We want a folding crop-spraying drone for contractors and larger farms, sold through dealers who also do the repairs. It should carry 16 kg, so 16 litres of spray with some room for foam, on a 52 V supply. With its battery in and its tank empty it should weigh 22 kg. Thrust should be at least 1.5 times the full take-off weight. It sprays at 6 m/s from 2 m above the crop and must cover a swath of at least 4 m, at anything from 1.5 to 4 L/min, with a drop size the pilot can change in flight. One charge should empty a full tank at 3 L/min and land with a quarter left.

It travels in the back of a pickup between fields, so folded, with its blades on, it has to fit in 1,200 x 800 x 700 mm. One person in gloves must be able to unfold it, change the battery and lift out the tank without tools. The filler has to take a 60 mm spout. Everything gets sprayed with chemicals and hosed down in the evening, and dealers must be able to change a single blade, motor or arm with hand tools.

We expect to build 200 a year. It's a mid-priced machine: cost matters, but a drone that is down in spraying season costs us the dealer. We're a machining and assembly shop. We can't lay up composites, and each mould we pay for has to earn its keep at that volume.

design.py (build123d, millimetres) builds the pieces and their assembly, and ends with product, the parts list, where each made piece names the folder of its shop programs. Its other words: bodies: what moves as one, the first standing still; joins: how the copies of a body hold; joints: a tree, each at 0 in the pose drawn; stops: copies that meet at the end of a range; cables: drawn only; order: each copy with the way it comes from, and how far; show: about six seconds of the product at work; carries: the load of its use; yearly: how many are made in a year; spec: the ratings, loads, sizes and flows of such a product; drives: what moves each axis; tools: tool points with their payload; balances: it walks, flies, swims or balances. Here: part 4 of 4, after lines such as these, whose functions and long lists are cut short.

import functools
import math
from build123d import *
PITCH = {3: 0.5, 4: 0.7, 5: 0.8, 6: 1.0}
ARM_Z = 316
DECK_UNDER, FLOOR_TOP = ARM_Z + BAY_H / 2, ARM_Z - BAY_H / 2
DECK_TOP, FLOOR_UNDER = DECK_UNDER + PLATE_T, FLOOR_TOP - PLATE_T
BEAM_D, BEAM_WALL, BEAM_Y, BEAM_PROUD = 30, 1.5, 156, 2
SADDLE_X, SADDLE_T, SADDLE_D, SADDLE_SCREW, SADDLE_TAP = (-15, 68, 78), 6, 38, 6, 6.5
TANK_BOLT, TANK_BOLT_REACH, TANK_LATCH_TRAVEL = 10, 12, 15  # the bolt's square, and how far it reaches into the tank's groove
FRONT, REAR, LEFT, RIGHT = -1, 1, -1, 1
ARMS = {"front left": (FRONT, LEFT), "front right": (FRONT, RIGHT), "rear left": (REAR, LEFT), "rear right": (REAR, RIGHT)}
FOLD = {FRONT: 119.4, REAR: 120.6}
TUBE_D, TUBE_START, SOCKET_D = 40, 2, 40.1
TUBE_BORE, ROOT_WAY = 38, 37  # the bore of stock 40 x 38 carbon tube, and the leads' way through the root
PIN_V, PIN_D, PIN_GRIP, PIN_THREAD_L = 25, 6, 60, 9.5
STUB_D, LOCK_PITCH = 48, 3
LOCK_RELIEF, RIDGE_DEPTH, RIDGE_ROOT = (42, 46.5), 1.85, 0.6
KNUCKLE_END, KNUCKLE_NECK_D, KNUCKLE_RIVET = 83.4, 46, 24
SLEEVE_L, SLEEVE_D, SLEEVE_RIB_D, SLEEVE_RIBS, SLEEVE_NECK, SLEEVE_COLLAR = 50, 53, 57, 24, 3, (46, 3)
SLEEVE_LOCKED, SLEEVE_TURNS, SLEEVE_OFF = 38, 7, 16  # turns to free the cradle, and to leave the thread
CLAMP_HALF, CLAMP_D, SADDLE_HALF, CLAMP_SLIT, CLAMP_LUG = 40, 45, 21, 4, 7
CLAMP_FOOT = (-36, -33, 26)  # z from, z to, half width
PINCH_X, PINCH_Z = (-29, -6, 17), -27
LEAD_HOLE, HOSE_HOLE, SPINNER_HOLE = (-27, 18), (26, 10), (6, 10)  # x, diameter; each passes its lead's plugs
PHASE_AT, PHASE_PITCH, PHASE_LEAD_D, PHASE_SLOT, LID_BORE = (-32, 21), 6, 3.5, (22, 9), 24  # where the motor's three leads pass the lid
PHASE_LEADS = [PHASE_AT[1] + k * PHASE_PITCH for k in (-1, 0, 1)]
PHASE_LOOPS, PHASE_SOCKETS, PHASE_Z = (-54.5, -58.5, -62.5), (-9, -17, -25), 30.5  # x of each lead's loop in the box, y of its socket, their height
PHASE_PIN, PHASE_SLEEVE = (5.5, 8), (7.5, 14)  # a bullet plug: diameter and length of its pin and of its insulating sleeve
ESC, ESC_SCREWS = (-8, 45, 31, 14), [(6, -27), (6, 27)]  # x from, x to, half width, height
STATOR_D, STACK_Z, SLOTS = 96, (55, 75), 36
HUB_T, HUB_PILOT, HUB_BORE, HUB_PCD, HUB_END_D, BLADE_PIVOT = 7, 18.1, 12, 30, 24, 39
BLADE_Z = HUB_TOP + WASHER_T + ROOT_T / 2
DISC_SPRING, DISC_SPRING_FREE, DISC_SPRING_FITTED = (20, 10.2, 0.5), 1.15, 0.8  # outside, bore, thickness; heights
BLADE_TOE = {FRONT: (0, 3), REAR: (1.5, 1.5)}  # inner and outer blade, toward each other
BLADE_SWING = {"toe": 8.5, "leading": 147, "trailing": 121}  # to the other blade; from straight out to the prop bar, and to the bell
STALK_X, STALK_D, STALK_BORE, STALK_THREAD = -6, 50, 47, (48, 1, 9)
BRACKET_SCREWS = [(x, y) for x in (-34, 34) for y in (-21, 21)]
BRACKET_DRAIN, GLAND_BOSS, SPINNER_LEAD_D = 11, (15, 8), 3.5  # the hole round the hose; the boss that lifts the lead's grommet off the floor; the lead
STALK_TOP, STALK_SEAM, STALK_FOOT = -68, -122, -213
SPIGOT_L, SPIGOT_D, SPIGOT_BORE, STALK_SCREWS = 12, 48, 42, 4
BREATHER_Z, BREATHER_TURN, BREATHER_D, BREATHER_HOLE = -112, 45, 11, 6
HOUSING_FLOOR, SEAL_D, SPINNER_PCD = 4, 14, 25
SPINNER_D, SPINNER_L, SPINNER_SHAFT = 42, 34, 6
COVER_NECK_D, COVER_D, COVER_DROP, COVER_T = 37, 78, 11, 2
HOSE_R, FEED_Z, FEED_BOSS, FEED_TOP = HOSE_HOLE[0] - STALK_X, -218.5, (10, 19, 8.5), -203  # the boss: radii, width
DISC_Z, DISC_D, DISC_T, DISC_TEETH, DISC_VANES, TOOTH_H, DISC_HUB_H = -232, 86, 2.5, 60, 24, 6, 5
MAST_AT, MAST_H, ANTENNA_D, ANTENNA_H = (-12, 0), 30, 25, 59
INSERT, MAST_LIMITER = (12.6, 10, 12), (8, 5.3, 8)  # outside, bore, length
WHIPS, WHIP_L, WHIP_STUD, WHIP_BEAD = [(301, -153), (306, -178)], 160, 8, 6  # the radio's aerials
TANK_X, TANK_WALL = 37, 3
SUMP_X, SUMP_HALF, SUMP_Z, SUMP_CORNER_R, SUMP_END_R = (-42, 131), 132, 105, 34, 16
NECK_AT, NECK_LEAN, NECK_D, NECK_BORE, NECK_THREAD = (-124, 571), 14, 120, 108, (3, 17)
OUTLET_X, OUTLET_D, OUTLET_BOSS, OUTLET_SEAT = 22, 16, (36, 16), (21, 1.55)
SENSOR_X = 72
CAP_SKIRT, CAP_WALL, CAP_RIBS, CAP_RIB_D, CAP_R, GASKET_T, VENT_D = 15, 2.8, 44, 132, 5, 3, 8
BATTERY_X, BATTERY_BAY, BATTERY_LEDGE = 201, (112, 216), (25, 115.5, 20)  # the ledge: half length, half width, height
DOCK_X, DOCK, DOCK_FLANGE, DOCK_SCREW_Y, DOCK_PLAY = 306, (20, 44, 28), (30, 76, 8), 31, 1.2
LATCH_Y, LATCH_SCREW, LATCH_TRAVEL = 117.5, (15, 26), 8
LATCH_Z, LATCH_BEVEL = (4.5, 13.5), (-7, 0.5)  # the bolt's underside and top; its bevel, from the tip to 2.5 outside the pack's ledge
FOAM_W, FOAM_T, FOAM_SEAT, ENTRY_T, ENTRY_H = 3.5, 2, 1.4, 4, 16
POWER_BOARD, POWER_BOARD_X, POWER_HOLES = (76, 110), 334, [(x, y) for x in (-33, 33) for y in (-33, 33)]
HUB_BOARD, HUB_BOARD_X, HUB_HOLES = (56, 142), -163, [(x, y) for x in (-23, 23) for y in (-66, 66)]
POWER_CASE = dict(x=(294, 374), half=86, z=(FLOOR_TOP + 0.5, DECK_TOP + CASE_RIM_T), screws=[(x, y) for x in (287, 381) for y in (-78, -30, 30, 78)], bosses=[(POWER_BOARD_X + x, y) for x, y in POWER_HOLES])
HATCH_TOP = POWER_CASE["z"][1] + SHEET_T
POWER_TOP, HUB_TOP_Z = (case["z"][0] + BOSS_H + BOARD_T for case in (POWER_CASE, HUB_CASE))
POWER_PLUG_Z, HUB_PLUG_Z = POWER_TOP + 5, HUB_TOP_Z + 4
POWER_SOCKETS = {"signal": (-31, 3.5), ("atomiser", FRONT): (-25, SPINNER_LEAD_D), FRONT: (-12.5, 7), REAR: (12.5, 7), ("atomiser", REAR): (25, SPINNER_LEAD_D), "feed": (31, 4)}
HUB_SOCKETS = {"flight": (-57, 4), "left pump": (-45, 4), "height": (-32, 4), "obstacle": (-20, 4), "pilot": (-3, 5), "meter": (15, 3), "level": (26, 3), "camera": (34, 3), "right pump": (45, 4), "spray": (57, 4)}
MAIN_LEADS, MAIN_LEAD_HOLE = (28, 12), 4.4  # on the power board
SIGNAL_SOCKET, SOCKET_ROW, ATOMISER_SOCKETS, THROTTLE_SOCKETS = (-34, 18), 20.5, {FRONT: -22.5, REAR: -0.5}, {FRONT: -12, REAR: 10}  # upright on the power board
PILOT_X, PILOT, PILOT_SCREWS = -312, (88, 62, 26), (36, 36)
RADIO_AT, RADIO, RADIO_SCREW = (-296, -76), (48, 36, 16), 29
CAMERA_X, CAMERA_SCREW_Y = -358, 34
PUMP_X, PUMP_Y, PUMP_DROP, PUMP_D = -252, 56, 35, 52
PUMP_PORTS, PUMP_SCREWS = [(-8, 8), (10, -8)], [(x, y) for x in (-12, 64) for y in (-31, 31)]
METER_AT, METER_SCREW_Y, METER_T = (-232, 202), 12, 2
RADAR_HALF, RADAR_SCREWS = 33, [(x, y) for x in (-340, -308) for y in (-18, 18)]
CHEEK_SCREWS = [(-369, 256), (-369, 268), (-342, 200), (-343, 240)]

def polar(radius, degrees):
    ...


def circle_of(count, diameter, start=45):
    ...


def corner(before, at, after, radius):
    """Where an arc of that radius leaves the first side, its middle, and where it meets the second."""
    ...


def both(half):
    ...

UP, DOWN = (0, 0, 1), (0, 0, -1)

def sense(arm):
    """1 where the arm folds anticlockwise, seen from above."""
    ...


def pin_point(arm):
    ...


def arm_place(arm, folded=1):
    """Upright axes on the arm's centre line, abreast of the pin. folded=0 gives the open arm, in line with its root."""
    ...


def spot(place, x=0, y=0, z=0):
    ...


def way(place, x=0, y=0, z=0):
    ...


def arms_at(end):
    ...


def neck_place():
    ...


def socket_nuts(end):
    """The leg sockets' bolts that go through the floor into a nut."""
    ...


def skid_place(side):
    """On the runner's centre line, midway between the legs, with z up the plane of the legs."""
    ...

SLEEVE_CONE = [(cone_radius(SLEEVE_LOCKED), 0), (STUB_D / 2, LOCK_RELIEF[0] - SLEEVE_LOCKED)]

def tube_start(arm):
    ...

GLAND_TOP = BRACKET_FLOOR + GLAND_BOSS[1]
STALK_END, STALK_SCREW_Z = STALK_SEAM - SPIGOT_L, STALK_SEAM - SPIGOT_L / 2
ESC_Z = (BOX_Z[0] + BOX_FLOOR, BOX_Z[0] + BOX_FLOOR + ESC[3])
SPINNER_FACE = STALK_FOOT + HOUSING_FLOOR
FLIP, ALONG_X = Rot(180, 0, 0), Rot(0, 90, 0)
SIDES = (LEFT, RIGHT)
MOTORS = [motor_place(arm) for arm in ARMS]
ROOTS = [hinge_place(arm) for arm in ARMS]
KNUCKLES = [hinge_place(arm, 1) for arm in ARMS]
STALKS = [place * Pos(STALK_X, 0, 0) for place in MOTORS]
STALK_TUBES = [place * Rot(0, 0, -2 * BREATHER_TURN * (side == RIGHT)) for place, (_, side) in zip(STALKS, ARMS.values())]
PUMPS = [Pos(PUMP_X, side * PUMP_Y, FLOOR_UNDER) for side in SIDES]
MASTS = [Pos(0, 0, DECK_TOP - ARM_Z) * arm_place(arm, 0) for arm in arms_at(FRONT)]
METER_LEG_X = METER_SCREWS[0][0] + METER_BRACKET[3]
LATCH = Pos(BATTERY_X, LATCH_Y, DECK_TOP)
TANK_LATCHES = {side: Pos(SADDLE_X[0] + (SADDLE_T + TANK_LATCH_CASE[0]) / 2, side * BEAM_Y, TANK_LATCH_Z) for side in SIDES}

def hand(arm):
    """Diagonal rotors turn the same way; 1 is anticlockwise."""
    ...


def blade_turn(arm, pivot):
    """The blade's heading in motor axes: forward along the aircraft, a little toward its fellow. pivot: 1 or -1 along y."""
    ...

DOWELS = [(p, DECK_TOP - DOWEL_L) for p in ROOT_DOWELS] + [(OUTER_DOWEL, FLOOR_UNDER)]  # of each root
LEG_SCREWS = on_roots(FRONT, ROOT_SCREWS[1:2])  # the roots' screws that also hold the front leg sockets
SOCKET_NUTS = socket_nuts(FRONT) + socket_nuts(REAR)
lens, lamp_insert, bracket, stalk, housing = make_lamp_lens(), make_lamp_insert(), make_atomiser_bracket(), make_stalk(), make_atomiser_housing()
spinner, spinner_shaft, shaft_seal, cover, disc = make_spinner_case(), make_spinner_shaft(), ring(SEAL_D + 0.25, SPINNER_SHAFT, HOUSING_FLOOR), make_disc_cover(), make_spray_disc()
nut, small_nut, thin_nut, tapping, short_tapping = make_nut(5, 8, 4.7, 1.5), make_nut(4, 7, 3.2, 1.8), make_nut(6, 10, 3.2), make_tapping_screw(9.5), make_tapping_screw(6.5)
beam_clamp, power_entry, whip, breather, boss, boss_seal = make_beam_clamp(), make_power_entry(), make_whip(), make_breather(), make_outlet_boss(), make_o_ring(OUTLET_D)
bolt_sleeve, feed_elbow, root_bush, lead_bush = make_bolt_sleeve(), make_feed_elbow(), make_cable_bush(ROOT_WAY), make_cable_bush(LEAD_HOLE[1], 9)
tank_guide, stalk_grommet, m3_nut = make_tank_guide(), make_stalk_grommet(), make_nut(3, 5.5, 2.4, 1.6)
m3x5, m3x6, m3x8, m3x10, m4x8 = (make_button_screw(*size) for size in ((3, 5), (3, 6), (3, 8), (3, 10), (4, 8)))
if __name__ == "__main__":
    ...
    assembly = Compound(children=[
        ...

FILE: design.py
        *[place * Pos(*p, CLAMP_FOOT[1]) * m3_nut for place in MOTORS for p in BRACKET_SCREWS],  # Atomiser nut
        *[place * Pos(SPINNER_HOLE[0], 0, GLAND_TOP) * stalk_grommet for place in MOTORS],  # Stalk grommet
        *[place * stalk for place in STALK_TUBES],  # Stalk
        *[place * Rot(0, 0, BREATHER_TURN) * Pos(STALK_D / 2, 0, BREATHER_Z) * ALONG_X * breather for place in STALK_TUBES],  # Breather
        *[place * housing for place in STALKS],  # Atomiser housing
        *[place * Rot(0, 0, 45 + 360 * k / STALK_SCREWS) * Pos(STALK_D / 2, 0, STALK_SCREW_Z) * ALONG_X * m3x5 for place in STALKS for k in range(STALK_SCREWS)],  # Stalk screw
        *[place * spinner for place in STALKS],  # Atomiser motor
        *[place * spinner_shaft for place in STALKS],  # Atomiser shaft
        *[place * Pos(0, 0, STALK_FOOT) * shaft_seal for place in STALKS],  # Shaft seal
        *[place * cover for place in STALKS],  # Disc cover
        *[place * Pos(0, y, STALK_FOOT - COVER_T) * FLIP * m3x10 for place in STALKS for y in both(SPINNER_PCD / 2)],  # Disc cover screw
        *[place * feed_elbow for place in STALKS],  # Feed elbow
        *[place * disc for place in STALKS],  # Spray disc
        *[place * Pos(0, 0, DISC_Z - DISC_T) * FLIP * nut for place in STALKS],  # Disc nut
    ])


# ---- Pieces

ANODISED, BLUE, NYLON, NATURAL, STEEL = "#18181a anodised aluminium", "#1473d2 anodised aluminium", "#1b1b1d plastic", "#ececea plastic", "stainless steel"
AL, AL_SHEET, AL_PROFILE, GLASS_NYLON = "aluminium 6061-T6", "aluminium 5052-H32", "aluminium 6063-T6", "PA6-GF30"


def xyz(vector):
    return [round(v, 4) for v in vector]


def thread(male, d, start, end, pitch=None):
    return {"male": male, "d": d, "pitch": pitch or PITCH[d], "from": list(start), "to": list(end)}


def made(material, finish, *threads, **more):
    return {"material": material, "finish": finish, **({"threads": list(threads)} if threads else {}), **more}


def unit(name, material, finish, grams, *threads):
    return {"bought": name, "grams": grams, **made(material, finish, *threads)}


def radar_threads(screws):
    return [thread(False, 3, (x, side * RADAR_HALF, z), (x, side * (RADAR_HALF - 7), z)) for x, z in screws for side in SIDES]


MADE = {
    "Deck": made(AL, ANODISED), "Front floor": made(AL, ANODISED), "Rear floor": made(AL, ANODISED),
    "Cross member": made(AL_PROFILE, ANODISED), "Side beam": made(AL, ANODISED), "Beam saddle": made(AL, ANODISED), "Hinge root": made(AL, ANODISED),
    "Latch saddle": made(AL, ANODISED), "Beam clamp": made(AL, ANODISED), "Bolt sleeve": made(AL, "aluminium"), "Power hatch": made(AL_SHEET, ANODISED),
    **{name: made("PA12", NYLON) for name in ("Antenna mast", "Battery slide", "Tank guide", "Power case", "Hub case", "Hub lid")},
    **{name: made("foam", "black rubber") for name in ("Power gasket", "Hub gasket", "Plug gasket", "Cap gasket")}, **{name: made("rubber EPDM", "black rubber") for name in ("Power entry", "Hub entry")},
    "Leg socket": made(GLASS_NYLON, NYLON), "Leg": made(AL_PROFILE, ANODISED), "Runner": made(AL_PROFILE, ANODISED), "Skid plug": made(AL, "aluminium"),
    "Foot sleeve": made("rubber EPDM", "#242426 rubber"), "Meter bracket": made(AL_SHEET, ANODISED),
    "Left radar cheek": made(AL_SHEET, ANODISED), "Right radar cheek": made(AL_SHEET, ANODISED),
    "Power board": made("FR4", "green"), "Hub board": made("FR4", "green"), "Hood": made("ABS", "#1f2140 paint"),
    "Tank": made("HDPE", NATURAL), "Neck ring": made("HDPE", NATURAL, thread(True, NECK_D, (0, 0, 0), (0, 0, -NECK_THREAD[1]), NECK_THREAD[0])),
    "Tank foot": made("HDPE", NYLON), "Outlet boss": made("HDPE", NATURAL, thread(False, OUTLET_D, (0, 0, OUTLET_SEAT[1] - OUTLET_BOSS[1]), (0, 0, 0), 1.5)),
    "Tank cap": made("PP", "#a9cdec plastic", thread(False, NECK_D, (0, 0, -CAP_SKIRT), (0, 0, -4), NECK_THREAD[0])), "Cap dish": made("PP", "#a9cdec plastic"),
    "Knuckle": made(AL, ANODISED, thread(True, STUB_D, (KNUCKLE_END, 0, 0), (LOCK_RELIEF[1], 0, 0), LOCK_PITCH)), "Hinge bush": made("acetal (POM)", NYLON),
    "Lock sleeve": made(GLASS_NYLON, "#7d849f plastic", thread(False, STUB_D, (0, 0, SLEEVE_CONE[1][1]), (0, 0, SLEEVE_L - SLEEVE_NECK), LOCK_PITCH)), "Arm clip": made("TPU", "black rubber"),
    "Motor clamp": made(AL_PROFILE, ANODISED), "Controller box": made(AL, ANODISED), "Box lid": made(AL, ANODISED), "Port cover": made("PA12", NYLON),
    "Motor base": made(AL, ANODISED), "Bearing spacer": made(AL, "aluminium"), "Inner spacer": made(AL, "aluminium"), "Motor shaft": made("stainless steel 303", STEEL), "Motor bell": made(AL, ANODISED),
    "Prop hub": made("aluminium 7075-T6", ANODISED), "Prop bar": made("aluminium 7075-T6", ANODISED), "Blade bush": made("stainless steel 303", STEEL),
    "CW blade": made(GLASS_NYLON, "#2b2b2c plastic"), "CCW blade": made(GLASS_NYLON, "#2b2b2c plastic"),
    "Atomiser bracket": made(GLASS_NYLON, NYLON, thread(True, STALK_THREAD[0], (STALK_X, 0, STALK_TOP - STALK_THREAD[2]), (STALK_X, 0, STALK_TOP), STALK_THREAD[1])),
    "Stalk": made(AL, BLUE, thread(False, STALK_THREAD[0], (0, 0, STALK_TOP), (0, 0, STALK_TOP - STALK_THREAD[2] - 2), STALK_THREAD[1])),
    "Atomiser housing": made(AL, BLUE), "Disc cover": made("acetal (POM)", NYLON), "Spray disc": made("acetal (POM)", NYLON),
}
# Every screw in a tapped metal hole goes in with medium threadlocker, which has no entry among the joins
STANDARD = {
    "ISO4762 M3x8": ["Saddle screw"], "ISO4762 M3x12": ["Cover screw", "Atomiser screw"], "ISO4762 M4x12": ["Hub screw"], "ISO4762 M4x14": ["Pinch screw", "Tank latch screw"], "ISO4762 M4x65": ["Beam bolt"],
    "ISO4762 M5x65": ["Frame bolt"], "ISO4762 M6x25": ["Blade bolt"], "ISO7380 M3x5": ["Bracket screw", "Cheek screw", "Stalk screw"],
    "ISO7380 M3x6": ["Slide screw", "Guide screw", "Case screw", "Controller screw", "Latch screw", "Module screw", "Camera screw", "Hood screw"],
    "ISO7380 M3x8": ["Radar screw", "Lid screw", "Plug screw", "Hatch screw", "Meter screw"], "ISO7380 M3x10": ["Pump screw", "Disc cover screw"], "ISO7380 M4x8": ["Motor screw", "Box screw"],
    "ISO7380 M5x12": ["Floor screw", "Deck screw"], "ISO7380 M5x16": ["Socket bolt"], "ISO7380 M5x20": ["Mast screw"],
    "ISO10511 M3": ["Atomiser nut"], "ISO10511 M4": ["Beam nut"], "ISO7040 M5": ["Frame nut", "Socket nut", "Hinge nut", "Disc nut"], "ISO4035 M6": ["Whip nut"],
    "TAPPING 2.9x6.5": ["Board screw"], "TAPPING 2.9x9.5": ["Hub lid screw", "Lamp screw"],
    "ISO2338 4x8": ["Root dowel"], "ISO7089 M6": ["Pin washer"], "DIN137 M6": ["Pin spring"],
    "BEARING 6001": ["Bearing outer ring", "Bearing inner ring"], "DIN6799 10": ["Shaft clip"], "NYLON M10": ["Blade washer"], "ORING 39x2": ["Sleeve seal"], "ORING 16x2": ["Outlet seal"],
}
MOTOR = "frameless brushless outrunner motor 9620, 100 rpm/V, 52 V, 55 A, 100 A peak"
SPINNER = "sealed brushless atomiser motor with driver, 52 V 120 W, PWM speed input, stops without signal, with plug"
PACK = "lithium polymer battery pack 14S 51.8 V 22 Ah 15C with protection board, CAN fuel gauge, thermistor, fuse and power switch"
PUMP = "brushless motor with diaphragm pump head and driver, 52 V 60 W, 5 L/min"
DOCK_UNIT = "anti-spark docking connector with floating contacts, 2 power and 2 signal, 150 A, 300 A for 10 s"
LATCH_UNIT = "spring bolt latch with bevelled nose and 18 mm wide knob, 8 mm travel"
TANK_LATCH_UNIT = f"spring bolt latch with reversible bevelled nose and hold-open detent, {TANK_LATCH_TRAVEL} mm travel"
RIVET = "stainless blind rivet ISO 15983 4 x 8"  # stainless, since aluminium corrodes in wet carbon
TUBE_GRAMS = {FRONT: 108, REAR: 112}
LAMP = "LED arm lamp 12 V 2 W"
BOUGHT = {
    **{f"{arm.capitalize()} arm tube": unit(f"roll-wrapped carbon fibre tube {TUBE_D} x {TUBE_BORE} x {CLAMP_HALF - tube_start(arm)}, lacquered, drilled to order for the {arm} arm",
                                            "carbon fibre epoxy", "#29292b plastic", TUBE_GRAMS[end]) for arm, (end, _) in ARMS.items()},
    "Stator": unit(MOTOR, "copper", "copper", 480), "Magnet ring": unit(MOTOR, "steel", "#18181a paint", 210),
    "Speed controller": unit("motor speed controller 14S 100 A with PWM input, bullet sockets and a fused 12 V 0.5 A lamp output, potted in an aluminium case", "aluminium", "#303034 paint", 110,
                             *[thread(False, 3, (*p, ESC_Z[0]), (*p, ESC_Z[0] + 6)) for p in ESC_SCREWS]),
    "Phase plug": unit("bullet connector plug 5.5 mm with insulating sleeve, 120 A", "brass", "brass", 2.5), "Breather": unit("snap-in membrane vent for a 6 mm hole", "PA6", "white plastic", 0.3),
    "Whip aerial": unit("whip antenna 2.4 GHz with M6 bulkhead stud", "plastic", NYLON, 14, thread(True, 6, (0, 0, WHIP_STUD), (0, 0, 0))),
    "Lamp lens": unit(LAMP, "PC", "clear", 18), "Lamp insert": unit(LAMP, "plastic", "#d6c25a plastic", 6),
    "Atomiser motor": unit(SPINNER, "aluminium", "aluminium", 120, *[thread(False, 3, (0, y, SPINNER_FACE), (0, y, SPINNER_FACE + 6)) for y in both(SPINNER_PCD / 2)]),
    "Atomiser shaft": unit(SPINNER, STEEL, STEEL, 10, thread(True, 5, (0, 0, DISC_Z - DISC_T - 7), (0, 0, DISC_Z - DISC_T + 0.5))),
    "Shaft seal": unit("rotary lip seal 6 x 14 x 4 FKM", "rubber FKM", "black rubber", 1),
    **{name: {**unit(RIVET, STEEL, STEEL, 0.9), "set": True} for name in ("Knuckle rivet", "Clamp rivet")},
    "Feed elbow": unit("swivel elbow M5 with union nut for 8 x 5 hose and 0.3 bar anti-drip valve", "acetal (POM)", NYLON, 3, thread(True, 5, (FEED_BOSS[0] + 0.5, 0, FEED_Z), (FEED_BOSS[1], 0, FEED_Z))),
    "Mast limiter": unit("compression limiter 8 x 5.3 x 8", "aluminium", "aluminium", 0.6), "Cover limiter": unit("compression limiter 5 x 3.2 x 4", "aluminium", "aluminium", 0.1),
    "Socket limiter": unit("knurled compression limiter 8 x 5.3 x 5", "aluminium", "aluminium", 0.4),
    "Latch case": unit(LATCH_UNIT, "aluminium", ANODISED, 20), "Latch bolt": unit(LATCH_UNIT, "aluminium", "aluminium", 13),
    "Tank latch case": unit(TANK_LATCH_UNIT, "aluminium", ANODISED, 16), "Tank latch bolt": unit(TANK_LATCH_UNIT, "aluminium", ANODISED, 19),
    "Hinge pin": unit("shoulder screw ISO 7379 6 x 60", STEEL, STEEL, 17, thread(True, 5, (0, 0, -PIN_GRIP - PIN_THREAD_L), (0, 0, -PIN_GRIP))),
    "Phase grommet": unit("slit oval grommet 22 x 9 for three leads", "rubber EPDM", "black rubber", 1.4), "Beam bush": unit("open rubber bush for a 27 mm bore", "rubber EPDM", "black rubber", 0.8),
    **{name: unit(f"open rubber bush for a {bore} mm bore", "rubber EPDM", "black rubber", 1.1) for name, bore in (("Root bush", ROOT_WAY), ("Tube bush", TUBE_BORE))},
    "Lead bush": unit("open rubber bush for an 18 mm bore", "rubber EPDM", "black rubber", 0.7), "Stalk grommet": unit("slit sealing grommet for a 10 mm hole and a 3.5 mm lead", "rubber EPDM", "black rubber", 0.8),
    "Blade spring": {**unit(f"disc spring DIN 2093 C 20, 20 x 10.2 x 0.5, free height {DISC_SPRING_FREE}, 220 N as fitted", STEEL, STEEL, 0.9), "flexible": True},
    "Leg pin": unit("spring pin ISO 8752 4 x 28", STEEL, STEEL, 2),
    "Mast insert": unit("knurled threaded insert M10", "brass", "brass", 5, thread(False, 10, (0, 0, INSERT[2]), (0, 0, 0), 1.5)),
    "Antenna": unit("helical satellite antenna with M10 stud", "plastic", NYLON, 25, thread(True, 10, (0, 0, 0), (0, 0, -10), 1.5)),
    "Battery case": unit(PACK, "aluminium", "#8b8c8e paint", 6500), "Battery head": unit(PACK, "plastic", "#48484b plastic", 632), "Battery corner": unit(PACK, "plastic", NYLON, 15),
    "Battery terminal": unit(PACK, "copper", "copper", 4), "Data pin": unit(PACK, "brass", "brass", 0.5), "Plug contact": unit(DOCK_UNIT, "copper", "copper", 8), "Data contact": unit(DOCK_UNIT, "copper", "copper", 1),
    "Battery plug": unit(DOCK_UNIT, "plastic", NYLON, 44, *[thread(False, 3, (0, y, FOAM_SEAT), (0, y, DOCK_FLANGE[2] - 1)) for y in both(DOCK_SCREW_Y)]),
    "Flight controller": unit("sealed flight controller module with inertial sensors, satellite receiver, 12 PWM outputs, 2 CAN ports and a pack voltage input, 12 V 5 W", "aluminium", "#55565a paint", 160),
    "Radio": unit("sealed radio module for control and video, 12 V 3 W", "plastic", NYLON, 45), "Camera": unit("camera module with two lamps, 12 V 6 W", "plastic", NYLON, 55),
    "Obstacle radar": unit("forward radar sensor 12 V 2 W", "plastic", NYLON, 70, *radar_threads(CHEEK_SCREWS[:2])), "Obstacle radome": unit("forward radar sensor 12 V 2 W", "plastic", "#e6e6e6 plastic", 20),
    "Height radar": unit("height radar sensor 12 V 2 W", "plastic", NYLON, 50, *radar_threads(CHEEK_SCREWS[2:])), "Height radome": unit("height radar sensor 12 V 2 W", "plastic", "#dcdcdc plastic", 15),
    **{f"{side} pump": unit(f"{PUMP}, {side.lower()} hand", "plastic", NYLON, 300) for side in ("Left", "Right")},
    **{f"{side} pump rotor": unit(f"{PUMP}, {side.lower()} hand", "steel", "#18181a paint", 85) for side in ("Left", "Right")},
    "Flow meter": unit("twin flow meter sensor, 2 x 0.45 to 5 L/min, 5 V", "acetal (POM)", "#e8e8e4 plastic", 80, *[thread(False, 3, (0, y, 0), (-8, y, 0)) for y in both(METER_SCREW_Y)]),
    "Outlet elbow": unit("strainer elbow M16 x 1.5 with self-closing hose coupling", "acetal (POM)", "#8a7f62 plastic", 30, thread(True, OUTLET_D, (0, 0, 0), (0, 0, OUTLET_BOSS[1]), 1.5)),
    "Level sensor": unit("hydrostatic level sensor 0 to 10 kPa, M16 x 1.5, 5 V, with 150 mm lead and plug", "acetal (POM)", NYLON, 20, thread(True, OUTLET_D, (0, 0, 0), (0, 0, OUTLET_BOSS[1]), 1.5)),
    "Filler screen": unit("filler strainer basket 108 mm", "PP", "white plastic", 22), "Tank breather": unit("push-in two-way tank breather with splash baffle, 6 mm bore, for an 8 mm hole", "rubber EPDM", "#a9cdec rubber", 0.6),
}
pieces = {**{name: {"folder": name.lower().replace(" ", "_"), **piece} for name, piece in MADE.items()},
          **{name: {"bought": size, **({"finish": STEEL} if size.startswith(("ISO", "TAP", "DIN137")) else {"finish": NYLON} if "NYLON" in size else {})} for size, names in STANDARD.items() for name in names}, **BOUGHT}


def copies(name, count, first=0):
    return [f"{name}-{first + k + 1}" for k in range(count)]


PER_ARM = {"Hinge bush": 2, "Pinch screw": len(PINCH_X), "Clamp rivet": 4, "Lamp screw": 2, "Box screw": 4, "Cover screw": 2, "Cover limiter": 2, "Lid screw": 2, "Motor screw": 4, "Bearing outer ring": 2, "Bearing inner ring": 2,
           "Root dowel": len(DOWELS), "Pin washer": 2, "Controller screw": 2, "Phase plug": 3, "Blade spring": 4, "Hub screw": 4, "Blade bush": 2, "Blade washer": 4, "Blade bolt": 2,
           "Atomiser screw": 4, "Atomiser nut": 4, "Stalk screw": STALK_SCREWS, "Disc cover screw": 2}


def on(arm, *names):
    """That arm's copies of these pieces."""
    k = list(ARMS).index(arm)
    return [copy for name in names for copy in copies(name, PER_ARM.get(name, 1), k * PER_ARM.get(name, 1))]


def tube_of(arm):
    return f"{arm.capitalize()} arm tube-1"


def blades_of(arm):
    return copies("CCW blade" if hand(arm) > 0 else "CW blade", 2, 2 * (ARMS[arm][0] == REAR))


def clip_of(arm):
    return f"Arm clip-{1 + (ARMS[arm][1] == RIGHT)}"


def rear_saddles(k):
    count = len(SADDLE_X) - 1
    return copies("Beam saddle", count, k * count)


# ---- Bodies, joins and joints

TANK_BOLTS = {"left tank latch": (LEFT, "Tank latch bolt-1"), "right tank latch": (RIGHT, "Tank latch bolt-2")}
bodies = {"frame": ["Deck-1"],
          "tank": ["Tank-1", "Neck ring-1", *copies("Tank foot", 4), *copies("Outlet boss", 2), "Outlet elbow-1", "Level sensor-1", *copies("Outlet seal", 2), "Filler screen-1"],
          "cap": ["Tank cap-1", "Cap dish-1", "Cap gasket-1", "Tank breather-1"],
          "battery": ["Battery case-1", "Battery head-1", *copies("Battery corner", 4), *copies("Battery terminal", 2), *copies("Data pin", 2)],
          "latch": ["Latch bolt-1"], "left pump": ["Left pump rotor-1"], "right pump": ["Right pump rotor-1"], **{name: [bolt] for name, (_, bolt) in TANK_BOLTS.items()}}
joins = [*[[foot, "Tank-1", "weld"] for foot in copies("Tank foot", 4) + copies("Outlet boss", 2) + ["Neck ring-1"]], *[[copy, "Battery case-1", "glue"] for copy in ["Battery head-1", *copies("Battery corner", 4)]],
         *[[copy, "Battery head-1", "glue"] for copy in copies("Battery terminal", 2) + copies("Data pin", 2)],
         ["Filler screen-1", "Neck ring-1", "rests"], ["Tank breather-1", "Cap dish-1", "snap"], ["Cap dish-1", "Tank cap-1", "press"], ["Cap gasket-1", "Tank cap-1", "press"],
         # The cases' foam gaskets are self-adhesive
         ["Power gasket-1", "Power case-1", "glue"], ["Hub gasket-1", "Hub case-1", "glue"], ["Plug gasket-1", "Battery plug-1", "glue"],
         ["Hub entry-1", "Hub case-1", "press"], *[[entry, "Power case-1", "press"] for entry in copies("Power entry", 2)]]
joins += [[saddle, f"Side beam-{k + 1}", "glue"] for k in (0, 1) for saddle in [f"Latch saddle-{k + 1}", *rear_saddles(k)]]
joins += [[f"Mast insert-{k}", f"Antenna mast-{k}", "glue"] for k in (1, 2)]
for k in range(1, 5):
    joins += [[f"Leg pin-{k}", f"Leg socket-{k}", "press"], [f"Leg pin-{k}", f"Leg-{k}", "press"], [f"Skid plug-{k}", f"Leg-{k}", "glue"], [f"Skid plug-{k}", f"Runner-{(k + 1) // 2}", "glue"],
              [f"Foot sleeve-{k}", f"Runner-{(k + 1) // 2}", "press"], [f"Beam bush-{k}", f"Side beam-{2 - k % 2}", "press"], [f"Root bush-{k}", f"Hinge root-{k}", "press"],
              [f"Beam clamp-{k}", f"Side beam-{2 - k % 2}", "clamp"], *[[limiter, f"Leg socket-{k}", "press"] for limiter in copies("Socket limiter", 4, 4 * k - 4)],
              *[[dowel, f"Hinge root-{k}", "press"] for dowel in copies("Root dowel", len(DOWELS), len(DOWELS) * (k - 1))]]
# The tank lies on the deck in its four guides, and a latch on each side holds it down. It lifts out once both are drawn, and its hose and its sensor's plug are uncoupled.
joints = [{"name": "tank lift", "type": "slide", "on": "frame", "moves": "tank", "at": [TANK_X, 0, DECK_TOP], "axis": UP, "range": [0, 320], "after": dict.fromkeys(TANK_BOLTS, TANK_LATCH_TRAVEL),
           "comes_out": True, "holds_by": ["Tank latch bolt-1", "Tank-1"]},
          *[{"name": name, "type": "slide", "on": "frame", "moves": name, "at": xyz(spot(TANK_LATCHES[side])), "axis": [0, side, 0], "range": [0, TANK_LATCH_TRAVEL], "holds_by": "hand"}
            for name, (side, _) in TANK_BOLTS.items()],  # their own springs shut them
          {"name": "filler cap", "type": "screw", "on": "tank", "moves": "cap", "at": xyz(spot(neck_place())), "axis": xyz(way(neck_place(), z=1)), "pitch": NECK_THREAD[0], "range": [0, 1800], "comes_out": True},
          {"name": "battery lift", "type": "slide", "on": "frame", "moves": "battery", "at": [BATTERY_X, 0, DECK_TOP], "axis": UP, "range": [0, 260], "after": {"battery latch": LATCH_TRAVEL}, "comes_out": True, "holds_by": "hand"},
          {"name": "battery latch", "type": "slide", "on": "frame", "moves": "latch", "at": xyz(spot(LATCH, z=sum(LATCH_Z) / 2)), "axis": [0, 1, 0], "range": [0, LATCH_TRAVEL], "holds_by": "hand"}]  # its own spring shuts it
stops, drives = [{"joint": "battery lift", "at": 0, "between": ["Battery head-1", "Deck-1"]}, {"joint": "tank lift", "at": 0, "between": ["Tank-1", "Deck-1"]}], []
for side, place in zip(("Left", "Right"), PUMPS):
    joints.append({"name": f"{side.lower()} pump", "type": "hinge", "on": "frame", "moves": f"{side.lower()} pump", "at": xyz(spot(place, 80, 0, -PUMP_DROP)), "axis": [1, 0, 0]})
    drives.append({"joint": f"{side.lower()} pump", "by": [f"{side} pump-1", f"{side} pump rotor-1"], "rated": 0.15, "peak": 0.3, "speed": 18000})

UNDONE, OFF = 360 * SLEEVE_TURNS, 360 * SLEEVE_OFF
OPEN = {f"{arm} fold": FOLD[ARMS[arm][0]] for arm in ARMS}
SPREAD = {}
for arm, place in zip(ARMS, MOTORS):
    end, side = ARMS[arm]
    axis, tube = xyz(way(place, z=1)), tube_of(arm)
    knuckle_copy, clamp_copy, base_copy, shaft_copy, bell_copy, sleeve_copy = on(arm, "Knuckle", "Motor clamp", "Motor base", "Motor shaft", "Motor bell", "Lock sleeve")
    bodies[f"{arm} arm"] = [tube, *[clip_of(arm)] * (end == FRONT), *on(
        arm, "Knuckle", "Hinge bush", "Knuckle rivet", "Sleeve seal", "Motor clamp", "Pinch screw", "Clamp rivet", "Lamp lens", "Lamp insert", "Lamp screw", "Controller box", "Speed controller",
        "Box screw", "Box lid", "Phase grommet", "Port cover", "Cover limiter", "Cover screw", "Lid screw", "Motor base", "Motor screw", "Stator", "Bearing outer ring", "Bearing spacer", "Atomiser bracket", "Atomiser screw", "Stalk",
        "Atomiser housing", "Stalk screw", "Atomiser motor", "Shaft seal", "Disc cover", "Disc cover screw", "Feed elbow", "Breather", "Tube bush", "Lead bush", "Controller screw", "Phase plug",
        "Atomiser nut", "Stalk grommet")]
    bodies[f"{arm} sleeve"] = [sleeve_copy]
    bodies[f"{arm} rotor"] = on(arm, "Motor bell", "Magnet ring", "Motor shaft", "Bearing inner ring", "Inner spacer", "Shaft clip", "Prop hub", "Hub screw", "Blade bush", "Blade washer", "Blade spring", "Prop bar", "Blade bolt")
    bodies[f"{arm} disc"] = on(arm, "Spray disc", "Atomiser shaft", "Disc nut")
    joins += [[knuckle_copy, tube, "glue"], [clamp_copy, tube, "clamp"], *[[clip_of(arm), tube, "glue"]] * (end == FRONT), [*on(arm, "Sleeve seal"), tube, "press"],
              *[[copy, knuckle_copy, "press"] for copy in on(arm, "Hinge bush")], [*on(arm, "Knuckle rivet"), knuckle_copy, "stake"], *[[copy, clamp_copy, "stake"] for copy in on(arm, "Clamp rivet")],
              [*on(arm, "Stator"), base_copy, "glue"], *[[copy, base_copy, "press"] for copy in on(arm, "Bearing outer ring")], *[[copy, shaft_copy, "press"] for copy in on(arm, "Bearing inner ring", "Motor bell")],
              [*on(arm, "Magnet ring"), bell_copy, "glue"], [*on(arm, "Shaft clip"), shaft_copy, "snap"], [*on(arm, "Shaft seal", "Atomiser housing"), "press"],
              [*on(arm, "Tube bush"), tube, "press"], [*on(arm, "Lead bush", "Controller box"), "press"], [*on(arm, "Breather", "Stalk"), "snap"],
              *[[copy, *on(arm, "Speed controller"), "press"] for copy in on(arm, "Phase plug")], [*on(arm, "Phase grommet", "Box lid"), "press"],
              [*on(arm, "Stalk grommet", "Atomiser bracket"), "press"], [*on(arm, "Stalk", "Atomiser bracket"), "glue"]]  # the stalk's thread is bonded; the atomiser comes off at the seam

    # A front arm lies inside the rear one, which opens first; its sleeve is backed off to pass the cradle.
    rear = arm.replace("front", "rear")
    first = {f"{rear} fold": FOLD[REAR], f"{arm} lock": UNDONE} if end == FRONT else {}
    seat = f"Side beam-{1 + (side == RIGHT)}" if end == FRONT else tube
    joints += [{"name": f"{arm} fold", "type": "hinge", "on": "frame", "moves": f"{arm} arm", "at": xyz(pin_point(arm)), "axis": [0, 0, -sense(arm)], "range": [0, FOLD[end]], "after": first,
                "holds_by": [clip_of(arm), seat]},
               {"name": f"{arm} lock", "type": "screw", "on": f"{arm} arm", "moves": f"{arm} sleeve", "at": xyz(spot(arm_place(arm), SLEEVE_LOCKED)), "axis": xyz(way(arm_place(arm), 1)),
                "pitch": LOCK_PITCH, "range": [0, OFF] if end == FRONT else [-UNDONE, OFF - UNDONE], "comes_out": True},
               {"name": f"{arm} rotor", "type": "hinge", "on": f"{arm} arm", "moves": f"{arm} rotor", "at": xyz(spot(place, z=STACK_Z[0])), "axis": axis},
               {"name": f"{arm} disc", "type": "hinge", "on": f"{arm} arm", "moves": f"{arm} disc", "at": xyz(spot(place, STALK_X, 0, SPINNER_FACE)), "axis": axis}]
    stops += [{"joint": f"{arm} fold", "at": FOLD[end], "between": [tube, *on(arm, "Hinge root")]}]
    # At 41 kg a rotor hovers on 101 N and 4.9 N m at 2340 rpm, and gives 1.8 g on 8.9 N m at 3140 rpm. The motor gives 0.095 N m an ampere.
    drives += [{"joint": f"{arm} rotor", "by": on(arm, "Stator", "Magnet ring"), "rated": 5.2, "peak": 9.5, "speed": 19200},
               {"joint": f"{arm} disc", "by": on(arm, "Atomiser motor", "Atomiser shaft"), "rated": 0.085, "peak": 0.17, "speed": 78000}]
    for k, (pivot, blade) in enumerate(zip((-1, 1), blades_of(arm))):
        name = f"{arm} blade {k + 1}"
        SPREAD[name] = (90 * pivot - blade_turn(arm, pivot) + 180) % 360 - 180
        out = math.copysign(1, SPREAD[name])
        swing = [-out * (BLADE_SWING["toe"] - sum(BLADE_TOE[end])), SPREAD[name] + out * BLADE_SWING["leading" if out == hand(arm) else "trailing"]]
        bodies[name] = [blade]
        joints.append({"name": name, "type": "hinge", "on": f"{arm} rotor", "moves": name, "at": xyz(spot(place, 0, pivot * BLADE_PIVOT, BLADE_Z)), "axis": axis, "range": sorted(swing),
                       "after": {**first, f"{arm} fold": FOLD[end]}, "holds_by": [on(arm, "Blade washer")[2 * k + 1], blade]})


# ---- Cables and hoses
# 52 V rail, 58.8 V when charged: battery pack (108 A in hover, 260 A for seconds at 1.8 g, with its own fuse and power switch, which cuts every drive) -> battery plug -> two 8 AWG leads
#   -> power board, where a suppressor clamps it.
#   Each rotor: XT90 on the power board -> arm lead (2 x 12 AWG in ETFE and a throttle pair; 27 A in hover, 65 A peak) -> speed controller -> three 10 AWG phase leads -> stator. No brake or encoder.
#   Each atomiser motor (2.3 A, 4.6 A peak): its own 5 A fuse and 10 A plug on the power board -> atomiser lead (3 x 20 AWG), beside the arm lead and down the stalk -> the motor's plug.
#   Each rotor and each atomiser has a PWM line of its own: flight controller -> signal lead of that side -> power board -> arm lead or atomiser lead. A disc stands still until it is commanded.
#   Each arm lamp (12 V, 0.2 A): from the fused lamp output of its arm's speed controller.
#   The pack's gauge reports charge, current, cell voltages and temperature: data pins -> data lead -> power board -> left signal lead -> the flight controller's second CAN port.
#     A divider on the hub board gives the rail's voltage as well (58.8 V reads 2.8 V). The controller won't take off under 50 % or without both readings, warns at 30 %,
#     turns home at 25 %, and lands at 47.6 V.
#   Flight feed, 0.2 A: 2 A fuse and 3 A plug on the power board -> left side beam -> hub board's flight converter, and nothing else.
#   Spray feed, 2.7 A, 6.2 A with both pumps at their peak on a flat pack: 8 A fuse and 10 A plug on the power board -> right side beam -> hub board.
#     Each pump (1.2 A, 2.8 A peak): its own 4 A fuse, 10 A plug and PWM line. The standby and sensor converters: a 1 A fuse each.
# 12 V flight rail, 0.7 A, from the flight converter or the standby one, through diodes: flight controller, which feeds the radio.
# 12 V sensor rail, 0.9 A, from the sensor converter: camera and both radars, each by its own fuse and lead. The radars are on the flight controller's first CAN port.
# 5 V rail, 0.1 A, from the hub board's regulator: flow meter (a pulse line for each pump) and level sensor. Their plugs have five and three pins, and fit no 12 V socket.
# The camera's video lead goes to the radio, and the radio's two coaxial leads to the whip aerials. The flight controller feeds both satellite antennas through theirs.
# Liquid: tank -> strainer elbow -> 12 mm hose -> twin flow meter -> two pumps -> four 8 mm hoses, through the arms -> anti-drip elbows -> disc covers -> discs.
# Each lead is one sheath with all its cores; in the power case an arm lead's throttle pair branches off to its own socket. Only the phase leads have their plugs drawn

def cable(diameter, finish, *runs):
    """Each run is a body and its points; every corner is rounded to over three diameters."""
    through = []
    for body, *points in runs:
        points = [Vector(p) for p in points]
        through.append([body, xyz(points[0]), xyz((points[1] - points[0]).normalized())])
        for before, at, after in zip(points, points[1:], points[2:]):
            start, _, finish_at = corner(before, at, after, 3.15 * diameter)
            through += [[body, xyz(p), xyz(heading.normalized())] for p, heading in ((start, at - before), (finish_at, after - at)) if (p - Vector(*through[-1][1])).length > 1]
        if (points[-1] - Vector(*through[-1][1])).length < 1:
            through.pop()
        through.append([body, xyz(points[-1]), xyz((points[-1] - points[-2]).normalized())])
    return {"d": diameter, "finish": finish, "through": through}


BLACK, RED, HOSE = "black rubber", "red rubber", "clear"
LANE, TOP_LANE = 4.5, 11  # in the arms, power runs above the centre line and liquid below it; the atomiser's lead lies uppermost
BEAM_LANES = {"hose": (5, -4.5), "arm": (3.5, 4.5), "feed": (-4, -4), "signal": (-6, 3), "atomiser": (-1, 9.8), 1: (-2.5, -9.8), 2: (1, -10.7)}  # outboard and up from the beam's axis; 1 and 2 are the aerials'
POWER_EDGE, HUB_FRONT, ESC_LEAD_Z = POWER_BOARD[1] / 2, HUB_BOARD_X - HUB_BOARD[0] / 2, ESC_Z[0] + 7.5
PILOT_BACK, PILOT_Z = PILOT_X + PILOT[0] / 2 + 5, DECK_TOP + 10
RADIO_BACK, DOCK_UNDER = RADIO_AT[0] + RADIO[0] / 2, HATCH_TOP - DOCK_FLANGE[2]
SIGNAL_X, THROTTLE_Z, SIGNAL_Z, SPINNER_LEAD_Z = POWER_BOARD_X + SIGNAL_SOCKET[0], POWER_TOP + 13, POWER_TOP + 21, POWER_TOP + 29
LOOP_X, LOOP_Z = POWER_CASE["x"][1] - 6, DOCK_UNDER - 6.5  # the data lead's loop, which lets the hatch lift


def in_beam(lane, side, x):
    return x, side * (BEAM_Y + BEAM_LANES[lane][0]), ARM_Z + BEAM_LANES[lane][1]

def from_power(socket, side, reach=100):
    """From a socket on the power board's edge, out through the case's end."""
    return [(POWER_BOARD_X + POWER_SOCKETS[socket][0], side * y, POWER_PLUG_Z) for y in (POWER_EDGE, reach)]


def from_hub(socket, x, *points):
    """Forward from a socket on the hub board, as far as x."""
    y, diameter = HUB_SOCKETS[socket]
    return diameter, BLACK, ("frame", (HUB_FRONT, y, HUB_PLUG_Z), (x, y, HUB_PLUG_Z), *points)


cables = []
for s, colour in zip(SIDES, (RED, BLACK)):
    x, y, z = POWER_BOARD_X + MAIN_LEADS[0], s * MAIN_LEADS[1], (DOCK_UNDER + POWER_TOP) / 2
    cables.append(cable(6.5, colour, ("frame", (DOCK_X, y, DOCK_UNDER), (DOCK_X, y, z), (DOCK_X, s * 54, z), (x, s * 54, z), (x, y, z), (x, y, POWER_TOP))))
data_loop = [(DOCK_X, DOCK_UNDER), (DOCK_X, LOOP_Z), (LOOP_X, LOOP_Z), (LOOP_X, SIGNAL_Z), (SIGNAL_X, SIGNAL_Z), (SIGNAL_X, POWER_TOP + 6)]
cables.append(cable(2, BLACK, ("frame", *[(x, 0, z) for x, z in data_loop])))
for arm, place, root_place, knuckle_place in zip(ARMS, MOTORS, ROOTS, KNUCKLES):
    end, s = ARMS[arm]
    limb, up, power = f"{arm} arm", sense(arm) * LANE, from_power(end, s)
    x, port = power[0][0], Vector(PUMP_X + PUMP_PORTS[end == REAR][0], s * (PUMP_Y + PUMP_PORTS[end == REAR][1]), 0)
    hose = [port + (0, 0, FLOOR_UNDER - 2), port + (0, 0, ARM_Z - LANE)]
    over, row, (_, way_out) = sense(arm) * TOP_LANE, s * SOCKET_ROW, from_power(("atomiser", end), s)
    plug_x, throttle_x, out_x = POWER_BOARD_X + ATOMISER_SOCKETS[end], POWER_BOARD_X + THROTTLE_SOCKETS[end], way_out[0]
    spinner_lead = [(plug_x, row, POWER_TOP + 11), (plug_x, row, SPINNER_LEAD_Z), (out_x, s * 70, SPINNER_LEAD_Z), (out_x, s * 70, POWER_PLUG_Z), way_out]
    if end == FRONT:
        power += [(x, s * 130, ARM_Z + LANE), in_beam("arm", s, x), in_beam("arm", s, -256), (-256, s * 86, ARM_Z + LANE + 2), spot(root_place, -113, -18, up), spot(root_place, -60, -9, up), spot(root_place, -25, -3, up)]
        hose += [spot(root_place, -40, -3, -up)]
        spinner_lead += [(out_x, s * 128, ARM_Z + TOP_LANE), in_beam("atomiser", s, out_x), in_beam("atomiser", s, -252), (-256, s * 92, ARM_Z + TOP_LANE + 4), spot(root_place, -105, -14, 1.2 * over),
                         spot(root_place, -55, -5, over)]
    else:
        power += [(322, s * 128, ARM_Z + 17), spot(root_place, -78, -3, 2.4 * up)]
        hose += [in_beam("hose", s, -262), in_beam("hose", s, 298)]
        spinner_lead += [(345, s * 128, ARM_Z + TOP_LANE), spot(root_place, -75, -12, up), spot(root_place, -30, -9, over)]
    hole_x, down_x = LEAD_HOLE[0], SPINNER_HOLE[0]
    cables += [cable(7, BLACK, ("frame", *power, spot(root_place, -4, -3, up)),
                     (limb, spot(knuckle_place, 4, -3, up), spot(knuckle_place, 100, -3, up), *[spot(place, *p) for p in ((-90, -3, 3), (hole_x - 7, 0, 3), (hole_x + 3.5, 0, ESC_LEAD_Z), (ESC[0], 0, ESC_LEAD_Z))])),
               cable(8, HOSE, ("frame", *hose, spot(root_place, -4, -3, -up)),
                     (limb, spot(knuckle_place, 4, -3, -up), spot(knuckle_place, 100, -3, -up), spot(place, -90, 6, -6), spot(place, -20, 8, 0), spot(place, HOSE_HOLE[0], 0, 4), spot(place, HOSE_HOLE[0], 0, -85),
                      spot(place, HOSE_HOLE[0] + 2, -3 * s, -130), spot(place, HOSE_HOLE[0], 0, -185), spot(place, HOSE_HOLE[0], 0, FEED_TOP))),
               cable(2, BLACK, ("frame", (x, s * 78, POWER_PLUG_Z), (x, s * 68, THROTTLE_Z), (throttle_x, row, THROTTLE_Z), (throttle_x, row, POWER_TOP + 6))),
               cable(SPINNER_LEAD_D, BLACK, ("frame", *spinner_lead, spot(root_place, -4, -3, over)),
                     (limb, spot(knuckle_place, 4, -3, over), spot(knuckle_place, 100, -3, over),
                      *[spot(place, *p) for p in ((-100, -11, 7), (-45, -8, -7), (down_x, 0, -7), (down_x, 0, -95), (STALK_X, 0, -145), (STALK_X, 0, SPINNER_FACE + SPINNER_L))])),
               *[cable(1.5, colour, (limb, *[spot(place, *p) for p in ((ESC[0], y, ESC_LEAD_Z), (hole_x, y, ESC_LEAD_Z), (hole_x, y, 12), (20, y - 5, 13), (30, y - 5, 8), (CLAMP_HALF, y - 5, 8))])) for y, colour in ((4.6, RED), (6.3, BLACK))],
               *[cable(PHASE_LEAD_D, BLACK, (limb, spot(place, PHASE_AT[0], y, STACK_Z[0] - 3), *[spot(place, *p, PHASE_Z) for p in ((PHASE_AT[0], y), (loop, y), (loop, socket_y), (ESC[0] - PHASE_SLEEVE[1], socket_y))]))
                 for y, loop, socket_y in zip(PHASE_LEADS, PHASE_LOOPS, PHASE_SOCKETS)]]
cables += [
    cable(*from_hub("camera", -242, (-242, 34, 334), (-300, 22, 326), (-335, 16, FLOOR_TOP + 10), (CAMERA_X - 5, 16, FLOOR_TOP + 10))),
    cable(*from_hub("obstacle", -252, (-252, -20, 326), (-282, -2, FLOOR_TOP + 14), (-282, -2, 264), (-362, -2, 264))),
    cable(*from_hub("height", -242, (-242, -32, 326), (-272, -10, FLOOR_TOP + 12), (-276, -12, 236), (-300, -18, 208), (-335, -18, 214))),
    cable(*from_hub("meter", -242, (-242, HUB_SOCKETS["meter"][0], 326), (-254, 0, FLOOR_TOP + 12), (-254, 0, 240), (-246, 0, 226), (-246, 0, METER_AT[1] + 8))),
    cable(*from_hub("level", -242, (-242, HUB_SOCKETS["level"][0], 326), (-253, 7, FLOOR_TOP + 12), (-253, 7, 268), (-240, 25, 236), (-200, 25, 225), (-150, 14, METER_AT[1] - 23), (-110, 14, 130)),
          ("tank", (SUMP_X[0] - 1, 22, 74), (SENSOR_X, 30, 74), (SENSOR_X, 9, 74))),  # the sensor's own lead, plugged in front of the sump
    cable(*from_hub("pilot", -228, (-245, 0, PILOT_Z), (PILOT_BACK, 0, PILOT_Z))),
    cable(3, BLACK, ("frame", (-300, -PILOT[1] / 2, PILOT_Z), (-300, RADIO_AT[1] + RADIO[1] / 2, PILOT_Z))),
    cable(3, BLACK, ("frame", (CAMERA_X - 5, -16, FLOOR_TOP + 10), (-335, -16, FLOOR_TOP + 10), (-300, -45, 332), (-256, -68, 332), (-256, -68, PILOT_Z), (RADIO_BACK, -68, PILOT_Z))),
    cable(12, HOSE, ("tank", (OUTLET_X - 34, 0, SUMP_Z - OUTLET_BOSS[1] - 14), (OUTLET_X - 40, 0, SUMP_Z - OUTLET_BOSS[1] - 14)),
          ("frame", (-110, 0, 130), (-150, 0, METER_AT[1] - 23), (METER_LEG_X - METER_T + 16, 0, METER_AT[1] - 23)))]
for k, (x, y) in enumerate(WHIPS):
    lane, socket_y = k + 1, RADIO_AT[1] - 13 + 6 * k
    z = ARM_Z + BEAM_LANES[lane][1]
    cables.append(cable(2.5, BLACK, ("frame", (x, y, FLOOR_UNDER + WHIP_STUD), (x, y, z - 0.5), *[in_beam(lane, LEFT, x - 3)] * k, in_beam(lane, LEFT, -242 - 4 * k),
                                     (-239, socket_y, z - 4 * k), (-239, socket_y, PILOT_Z), (RADIO_BACK, socket_y, PILOT_Z))))
for s, name, feed, mast_place in zip(SIDES, ("left", "right"), ("flight", "spray"), MASTS):
    signal_x, signal_d = POWER_BOARD_X + POWER_SOCKETS["signal"][0], POWER_SOCKETS["signal"][1]
    cables += [
        cable(*from_hub(feed, -247, in_beam("feed", s, -247), in_beam("feed", s, 340), *from_power("feed", s, 120)[::-1])),
        cable(signal_d, BLACK, ("frame", (SIGNAL_X, s * SIGNAL_SOCKET[1], POWER_TOP + 6), (SIGNAL_X, s * SIGNAL_SOCKET[1], SIGNAL_Z), (SIGNAL_X, s * 50, SIGNAL_Z), (signal_x, s * 72, POWER_PLUG_Z),
                                (signal_x, s * 100, POWER_PLUG_Z), in_beam("signal", s, signal_x), in_beam("signal", s, -244), (-242, s * 104, DECK_TOP + 20),
                                (-262, s * 50, DECK_TOP + 20), (-286, s * 50, PILOT_Z), (-286, s * PILOT[1] / 2, PILOT_Z))),
        cable(10, HOSE, ("frame", (PUMP_X, s * 24, METER_AT[1] - 16), (PUMP_X, s * PUMP_Y, METER_AT[1] - 16), (PUMP_X, s * PUMP_Y, FLOOR_UNDER - PUMP_DROP - PUMP_D / 2 - 8))),
        cable(*from_hub(f"{name} pump", -254, (-254, s * 45, 316), (-264, s * 14, FLOOR_TOP + 10), (-264, s * 14, FLOOR_UNDER - PUMP_DROP), (-264, s * (PUMP_Y - PUMP_D / 2), FLOOR_UNDER - PUMP_DROP))),
        cable(2.5, BLACK, ("frame", spot(mast_place, *MAST_AT, MAST_H - 10), spot(mast_place, *MAST_AT, 7), spot(mast_place, -95, 0, 7), (-335, s * 108, DECK_TOP + 10), (-335, s * 52, DECK_TOP + 10),
                           (PILOT_X, s * 48, DECK_TOP + 10), (PILOT_X, s * PILOT[1] / 2, DECK_TOP + 10)))]


# ---- Order of assembly

def put(names, heading=UP, travel=40):
    return {"put": [names] if isinstance(names, str) else names, "from": xyz(heading), "travel": travel}


def one_by_one(names, heading=UP, travel=40):
    return [put(name, heading, travel) for name in names]


AFT, FORE = (1, 0, 0), (-1, 0, 0)
order = [{"group": f"tank latch {k + 1}", "steps": [{"put": [f"Latch saddle-{k + 1}"]}, put([f"Tank latch case-{k + 1}", f"Tank latch bolt-{k + 1}"], AFT),
                                                   put(copies("Tank latch screw", 2, 2 * k), AFT)]} for k in (0, 1)]
order += [{"group": f"beam {k + 1}", "steps": [{"put": [f"Side beam-{k + 1}"]}, *one_by_one([f"@tank latch {k + 1}", *rear_saddles(k)], AFT, 320),
                                              *[put(f"{name}-{k + n}", heading) for name in ("Beam clamp", "Beam bush") for n, heading in ((1, FORE), (3, AFT))]]} for k in (0, 1)]
order += [{"group": f"{arm} root", "steps": [{"put": on(arm, "Hinge root")}, put(on(arm, "Root dowel")[:2], UP, 15), put(on(arm, "Root dowel")[2:], DOWN, 15),
                                            put(on(arm, "Root bush"), way(place, -1), 10)]} for arm, place in zip(ARMS, ROOTS)]
order += [{"group": f"socket {k + 1}", "steps": [{"put": [f"Leg socket-{k + 1}"]}, put(copies("Socket limiter", 4, 4 * k), UP, 15)]} for k in range(4)]
for k, (end, name) in enumerate(((FRONT, "Front floor"), (REAR, "Rear floor"))):
    span = len(socket_nuts(end)), k * len(socket_nuts(FRONT))
    order.append({"group": name.lower(), "steps": [{"put": [f"{name}-1"]}, *one_by_one([f"@socket {k + n}" for n in (1, 3)], DOWN), put(copies("Socket bolt", *span), DOWN), put(copies("Socket nut", *span))]})
order += [{"group": "power", "steps": [{"put": ["Power case-1"]}, put("Power gasket-1"), put("Power board-1", UP, 70), put(copies("Board screw", 4), UP, 70)]},
          {"group": "hatch", "steps": [{"put": ["Battery plug-1", *copies("Plug contact", 2), *copies("Data contact", 2)]}, put("Plug gasket-1", DOWN), put("Power hatch-1", DOWN), put(copies("Plug screw", 2), DOWN)]},
          {"group": "hub", "steps": [{"put": ["Hub case-1"]}, put("Hub gasket-1"), put("Hub board-1"), put(copies("Board screw", 4, 4))]}]
order += [{"put": ["Deck-1"]}, put(copies("Tank guide", 4), DOWN), put(copies("Guide screw", 8), DOWN),
          *one_by_one([f"@{arm} root" for arm in ARMS], DOWN), put(copies("Deck screw", 12)), *one_by_one(["@beam 1", "@beam 2"], DOWN), put(copies("Saddle screw", 6)),
          put(copies("Cross member", 2), DOWN), put(copies("Bolt sleeve", 4), DOWN, 60), *one_by_one(["@front floor", "@rear floor"], DOWN),
          put(copies("Floor screw", 14) + copies("Socket bolt", len(LEG_SCREWS), len(SOCKET_NUTS)), DOWN, 60),
          put(copies("Frame bolt", 4) + copies("Beam bolt", 8), UP, 70), put(copies("Frame nut", 4) + copies("Beam nut", 8), DOWN, 60),
          put("Camera-1", FORE), put(copies("Camera screw", 2), UP, 60),
          put(copies("Antenna mast", 2)), put(copies("Mast limiter", 4)), put(copies("Mast screw", 4)), put(copies("Mast insert", 2)), put(copies("Antenna", 2)),
          put(copies("Battery slide", 2), UP, 100), put(copies("Slide screw", 4)), put(["Latch case-1", "Latch bolt-1"]), put(copies("Latch screw", 2)),
          put("@power", UP, 70), put("@hub"), put(copies("Case screw", 4)), put(["Flight controller-1", "Radio-1"]), put(copies("Module screw", 6)),
          put(["Left radar cheek-1", "Right radar cheek-1", "Meter bracket-1"], DOWN), put(copies("Cheek screw", 4) + copies("Bracket screw", 2), DOWN),
          put(["Height radar-1", "Height radome-1"], DOWN, 70), put(["Obstacle radar-1", "Obstacle radome-1"], FORE),
          put(copies("Radar screw", 4), (0, -1, 0), 20), put(copies("Radar screw", 4, 4), (0, 1, 0), 20),
          put(["Left pump-1", "Left pump rotor-1"], DOWN, 80), put(["Right pump-1", "Right pump rotor-1"], DOWN, 80), put(copies("Pump screw", 8), DOWN, 80),
          put("Flow meter-1", FORE, 30), put(copies("Meter screw", 2), AFT, 20)]
for k, side in enumerate(SIDES):
    front, back = 2 * k + 1, 2 * k + 2
    order += [{"group": f"skid {k + 1}", "steps": [{"put": [f"Runner-{k + 1}"]}] + [put(f"{name}-{n}", heading, 60) for name in ("Skid plug", "Foot sleeve", "Leg") for n, heading in ((front, FORE), (back, AFT))]},
              put(f"@skid {k + 1}", way(skid_place(side), z=-1)), put([f"Leg pin-{front}", f"Leg pin-{back}"], way(skid_place(side), y=side))]
order += [put(copies("Whip aerial", 2), DOWN, 15), {"put": copies("Whip nut", 2), "path": [[0, 0, 14], [15, 42, 0], [0, 0, 60]]}]
for arm, place, knuckle_place in zip(ARMS, MOTORS, KNUCKLES):
    end, side = ARMS[arm]
    out, inward, up, down, left, right = (way(place, *v) for v in (AFT, FORE, UP, DOWN, (0, 1, 0), (0, -1, 0)))
    outer, inner, rivets = on(arm, "Bearing outer ring"), on(arm, "Bearing inner ring"), on(arm, "Clamp rivet")
    order += [
        {"group": f"{arm} bell", "steps": [{"put": on(arm, "Motor bell")}, put(on(arm, "Motor shaft"), up, 55), put(on(arm, "Magnet ring"), down, 45)]},
        {"group": f"{arm} lid", "steps": [{"put": on(arm, "Box lid")}, put(on(arm, "Phase grommet"), up, 10)]},
        {"group": f"{arm} box", "steps": [{"put": on(arm, "Controller box")}, put(on(arm, "Speed controller"), up), put(on(arm, "Controller screw"), down)]},
        {"group": f"{arm} motor", "steps": [
            {"put": on(arm, "Motor base")}, put([outer[1], inner[1]], down), put(on(arm, "Bearing spacer", "Inner spacer"), down), put([outer[0], inner[0]], down), put(on(arm, "Stator"), up),
            put(f"@{arm} bell", up, 45), put(on(arm, "Shaft clip"), inward, 20), put(f"@{arm} lid", down), put(on(arm, "Motor screw"), down)]},
        {"group": f"{arm} atomiser", "steps": [
            {"put": on(arm, "Atomiser housing")}, put(on(arm, "Shaft seal"), down), put(on(arm, "Atomiser motor", "Atomiser shaft"), up, 130), put(on(arm, "Disc cover"), down),
            put(on(arm, "Disc cover screw"), down), put(on(arm, "Feed elbow"), out), put(on(arm, "Spray disc"), down), put(on(arm, "Disc nut"), down)]},
        {"group": f"{arm} bracket", "steps": [{"put": on(arm, "Atomiser bracket")}, put(on(arm, "Stalk grommet"), up)]},
        {"group": f"{arm} arm", "steps": [
            {"put": [tube_of(arm)]}, put(on(arm, "Knuckle"), inward, 100), put(on(arm, "Knuckle rivet"), way(knuckle_place, y=1), 15), put(on(arm, "Tube bush"), inward, 25),
            *[put(copy, way(knuckle_place, z=w), 15) for copy, w in zip(on(arm, "Hinge bush"), (1, -1))], put(on(arm, "Sleeve seal"), out, 540), put(on(arm, "Lock sleeve"), out, 580),
            *[put(clip_of(arm), out, 470)] * (end == FRONT),
            put(on(arm, "Motor clamp"), out, 90), put(on(arm, "Pinch screw"), left, 30), put(rivets[:2], right, 15), put(rivets[2:], left, 15),
            put(f"@{arm} box", up), put(on(arm, "Box screw", "Lead bush"), up),
            # With tip and box open, both leads and the hose are pushed in from the knuckle. From the tip, the arm lead's bullets are turned up into the box and plugged in,
            # and the atomiser's lead and the hose are turned down through the clamp and the bracket
            put(f"@{arm} bracket", down), put(on(arm, "Atomiser screw"), down),
            *[{"put": [copy], "path": [xyz(up * 7), xyz(way(place, y=math.copysign(15, y)))]} for copy, (_, y) in zip(on(arm, "Atomiser nut"), BRACKET_SCREWS)],
            # The lead is plugged to the atomiser's motor before the seam closes, and the hose goes into the elbow
            put(on(arm, "Stalk"), down), put(f"@{arm} atomiser", down), put(on(arm, "Breather"), way(place, *polar(1, -side * BREATHER_TURN)), 15),
            *[put(copy, way(place, *p), 15) for copy, p in zip(on(arm, "Stalk screw"), circle_of(STALK_SCREWS, 2))],
            # The lamp's leads go up into the box, and the lamp closes the tip
            put(on(arm, "Lamp lens", "Lamp insert"), out), *[put(copy, heading, 15) for copy, heading in zip(on(arm, "Lamp screw"), (right, left))],
            # The motor hangs beside the open box on the loops of its leads while their plugs are pushed home in sight; then the lid goes down on a bead of silicone
            {"put": on(arm, "Phase plug"), "path": [xyz(inward * (PHASE_PIN[1] + 1)), xyz(up * 25)]},
            put(f"@{arm} motor", up), put(on(arm, "Port cover"), up), put(on(arm, "Cover limiter"), up), put(on(arm, "Cover screw", "Lid screw"), up),
            put(on(arm, "Prop hub"), up), put(on(arm, "Hub screw"), up)]},
        put(f"@{arm} arm", (0, side, 0), 200), put(on(arm, "Pin washer")[0], UP, 15), put(on(arm, "Pin spring"), UP, 15), put(on(arm, "Hinge pin"), UP, 75),
        put(on(arm, "Pin washer")[1], DOWN, 20), put(on(arm, "Hinge nut"), DOWN, 20)]
# The tails of each arm's leads and hose are drawn in through its root: a front arm lead goes aft through the empty side beam, XT90 first, ahead of the beam's other leads.
# The cases stay open until all are plugged in
order += [*[put(entry, (0, -side, 0), 10) for entry, side in zip(copies("Power entry", 2), SIDES)], put("@hatch", UP, 70), put(copies("Hatch screw", 8)),
          put("Hub entry-1", AFT, 10), put("Hub lid-1"), put(copies("Hub lid screw", 6)), put("Hood-1", UP, 120), put(copies("Hood screw", 4))]
neck_axis = way(neck_place(), z=1)
order += [{"group": "cap", "steps": [{"put": ["Tank cap-1"]}, put("Cap dish-1", -neck_axis), put("Tank breather-1", neck_axis), put("Cap gasket-1", -neck_axis)]},
          {"group": "tank", "steps": [{"put": ["Tank-1"]}, put(copies("Tank foot", 4) + copies("Outlet boss", 2), DOWN), put(copies("Outlet seal", 2), DOWN), put(["Outlet elbow-1", "Level sensor-1"], DOWN, 60),
                                      put("Neck ring-1", neck_axis), put("Filler screen-1", neck_axis, 80), put("@cap", neck_axis)]},
          {**put("@tank", UP, 320), "aside": {bolt: [0, side * TANK_LATCH_TRAVEL, 0] for side, bolt in TANK_BOLTS.values()}},
          {**put(bodies["battery"], UP, 260), "aside": {"Latch bolt-1": [0, LATCH_TRAVEL, 0]}}]
for arm, place in zip(ARMS, MOTORS):
    up, washers, springs = way(place, z=1), on(arm, "Blade washer"), on(arm, "Blade spring")
    order += [put(on(arm, "Blade bush"), up, 20), put(washers[::2], up, 20), put(blades_of(arm), up), put(washers[1::2], up, 20), put(springs[::2], up, 20), put(springs[1::2], up, 20),
              put(on(arm, "Prop bar"), up, 20), put(on(arm, "Blade bolt"), up)]

LOCKED = {f"{arm} lock": -UNDONE * (ARMS[arm][0] == REAR) for arm in ARMS}
SPRAYING = {**{f"{arm} rotor": 1080 * hand(arm) for arm in ARMS}, **{f"{arm} disc": -1080 for arm in ARMS}, "left pump": 1080, "right pump": 1080}
product = {
    "name": "Folding crop-spraying quadcopter",
    "yearly": 200,
    "balances": True,
    "pieces": pieces,
    "bodies": bodies,
    "joins": joins,
    "joints": joints,
    "stops": stops,
    "drives": drives,
    "tools": [{"on": "Tank-1", "at": [TANK_X, 0, ARM_Z], "payload_kg": 16}],
    "carries": [{"on": ["Tank-1"], "newtons": 160}],
    "cables": cables,
    "order": order,
    "show": [{"move": {**{f"{arm} fold": FOLD[REAR] for arm in arms_at(REAR)}, **{f"{arm} lock": UNDONE for arm in arms_at(FRONT)}}, "seconds": 1.2},
             {"move": OPEN, "seconds": 1.2}, {"move": {**LOCKED, **SPREAD}, "seconds": 1.1}, {"move": SPRAYING, "seconds": 3, "steady": True}],
    "spec": {"grams": 22000, "volts": 52},
}
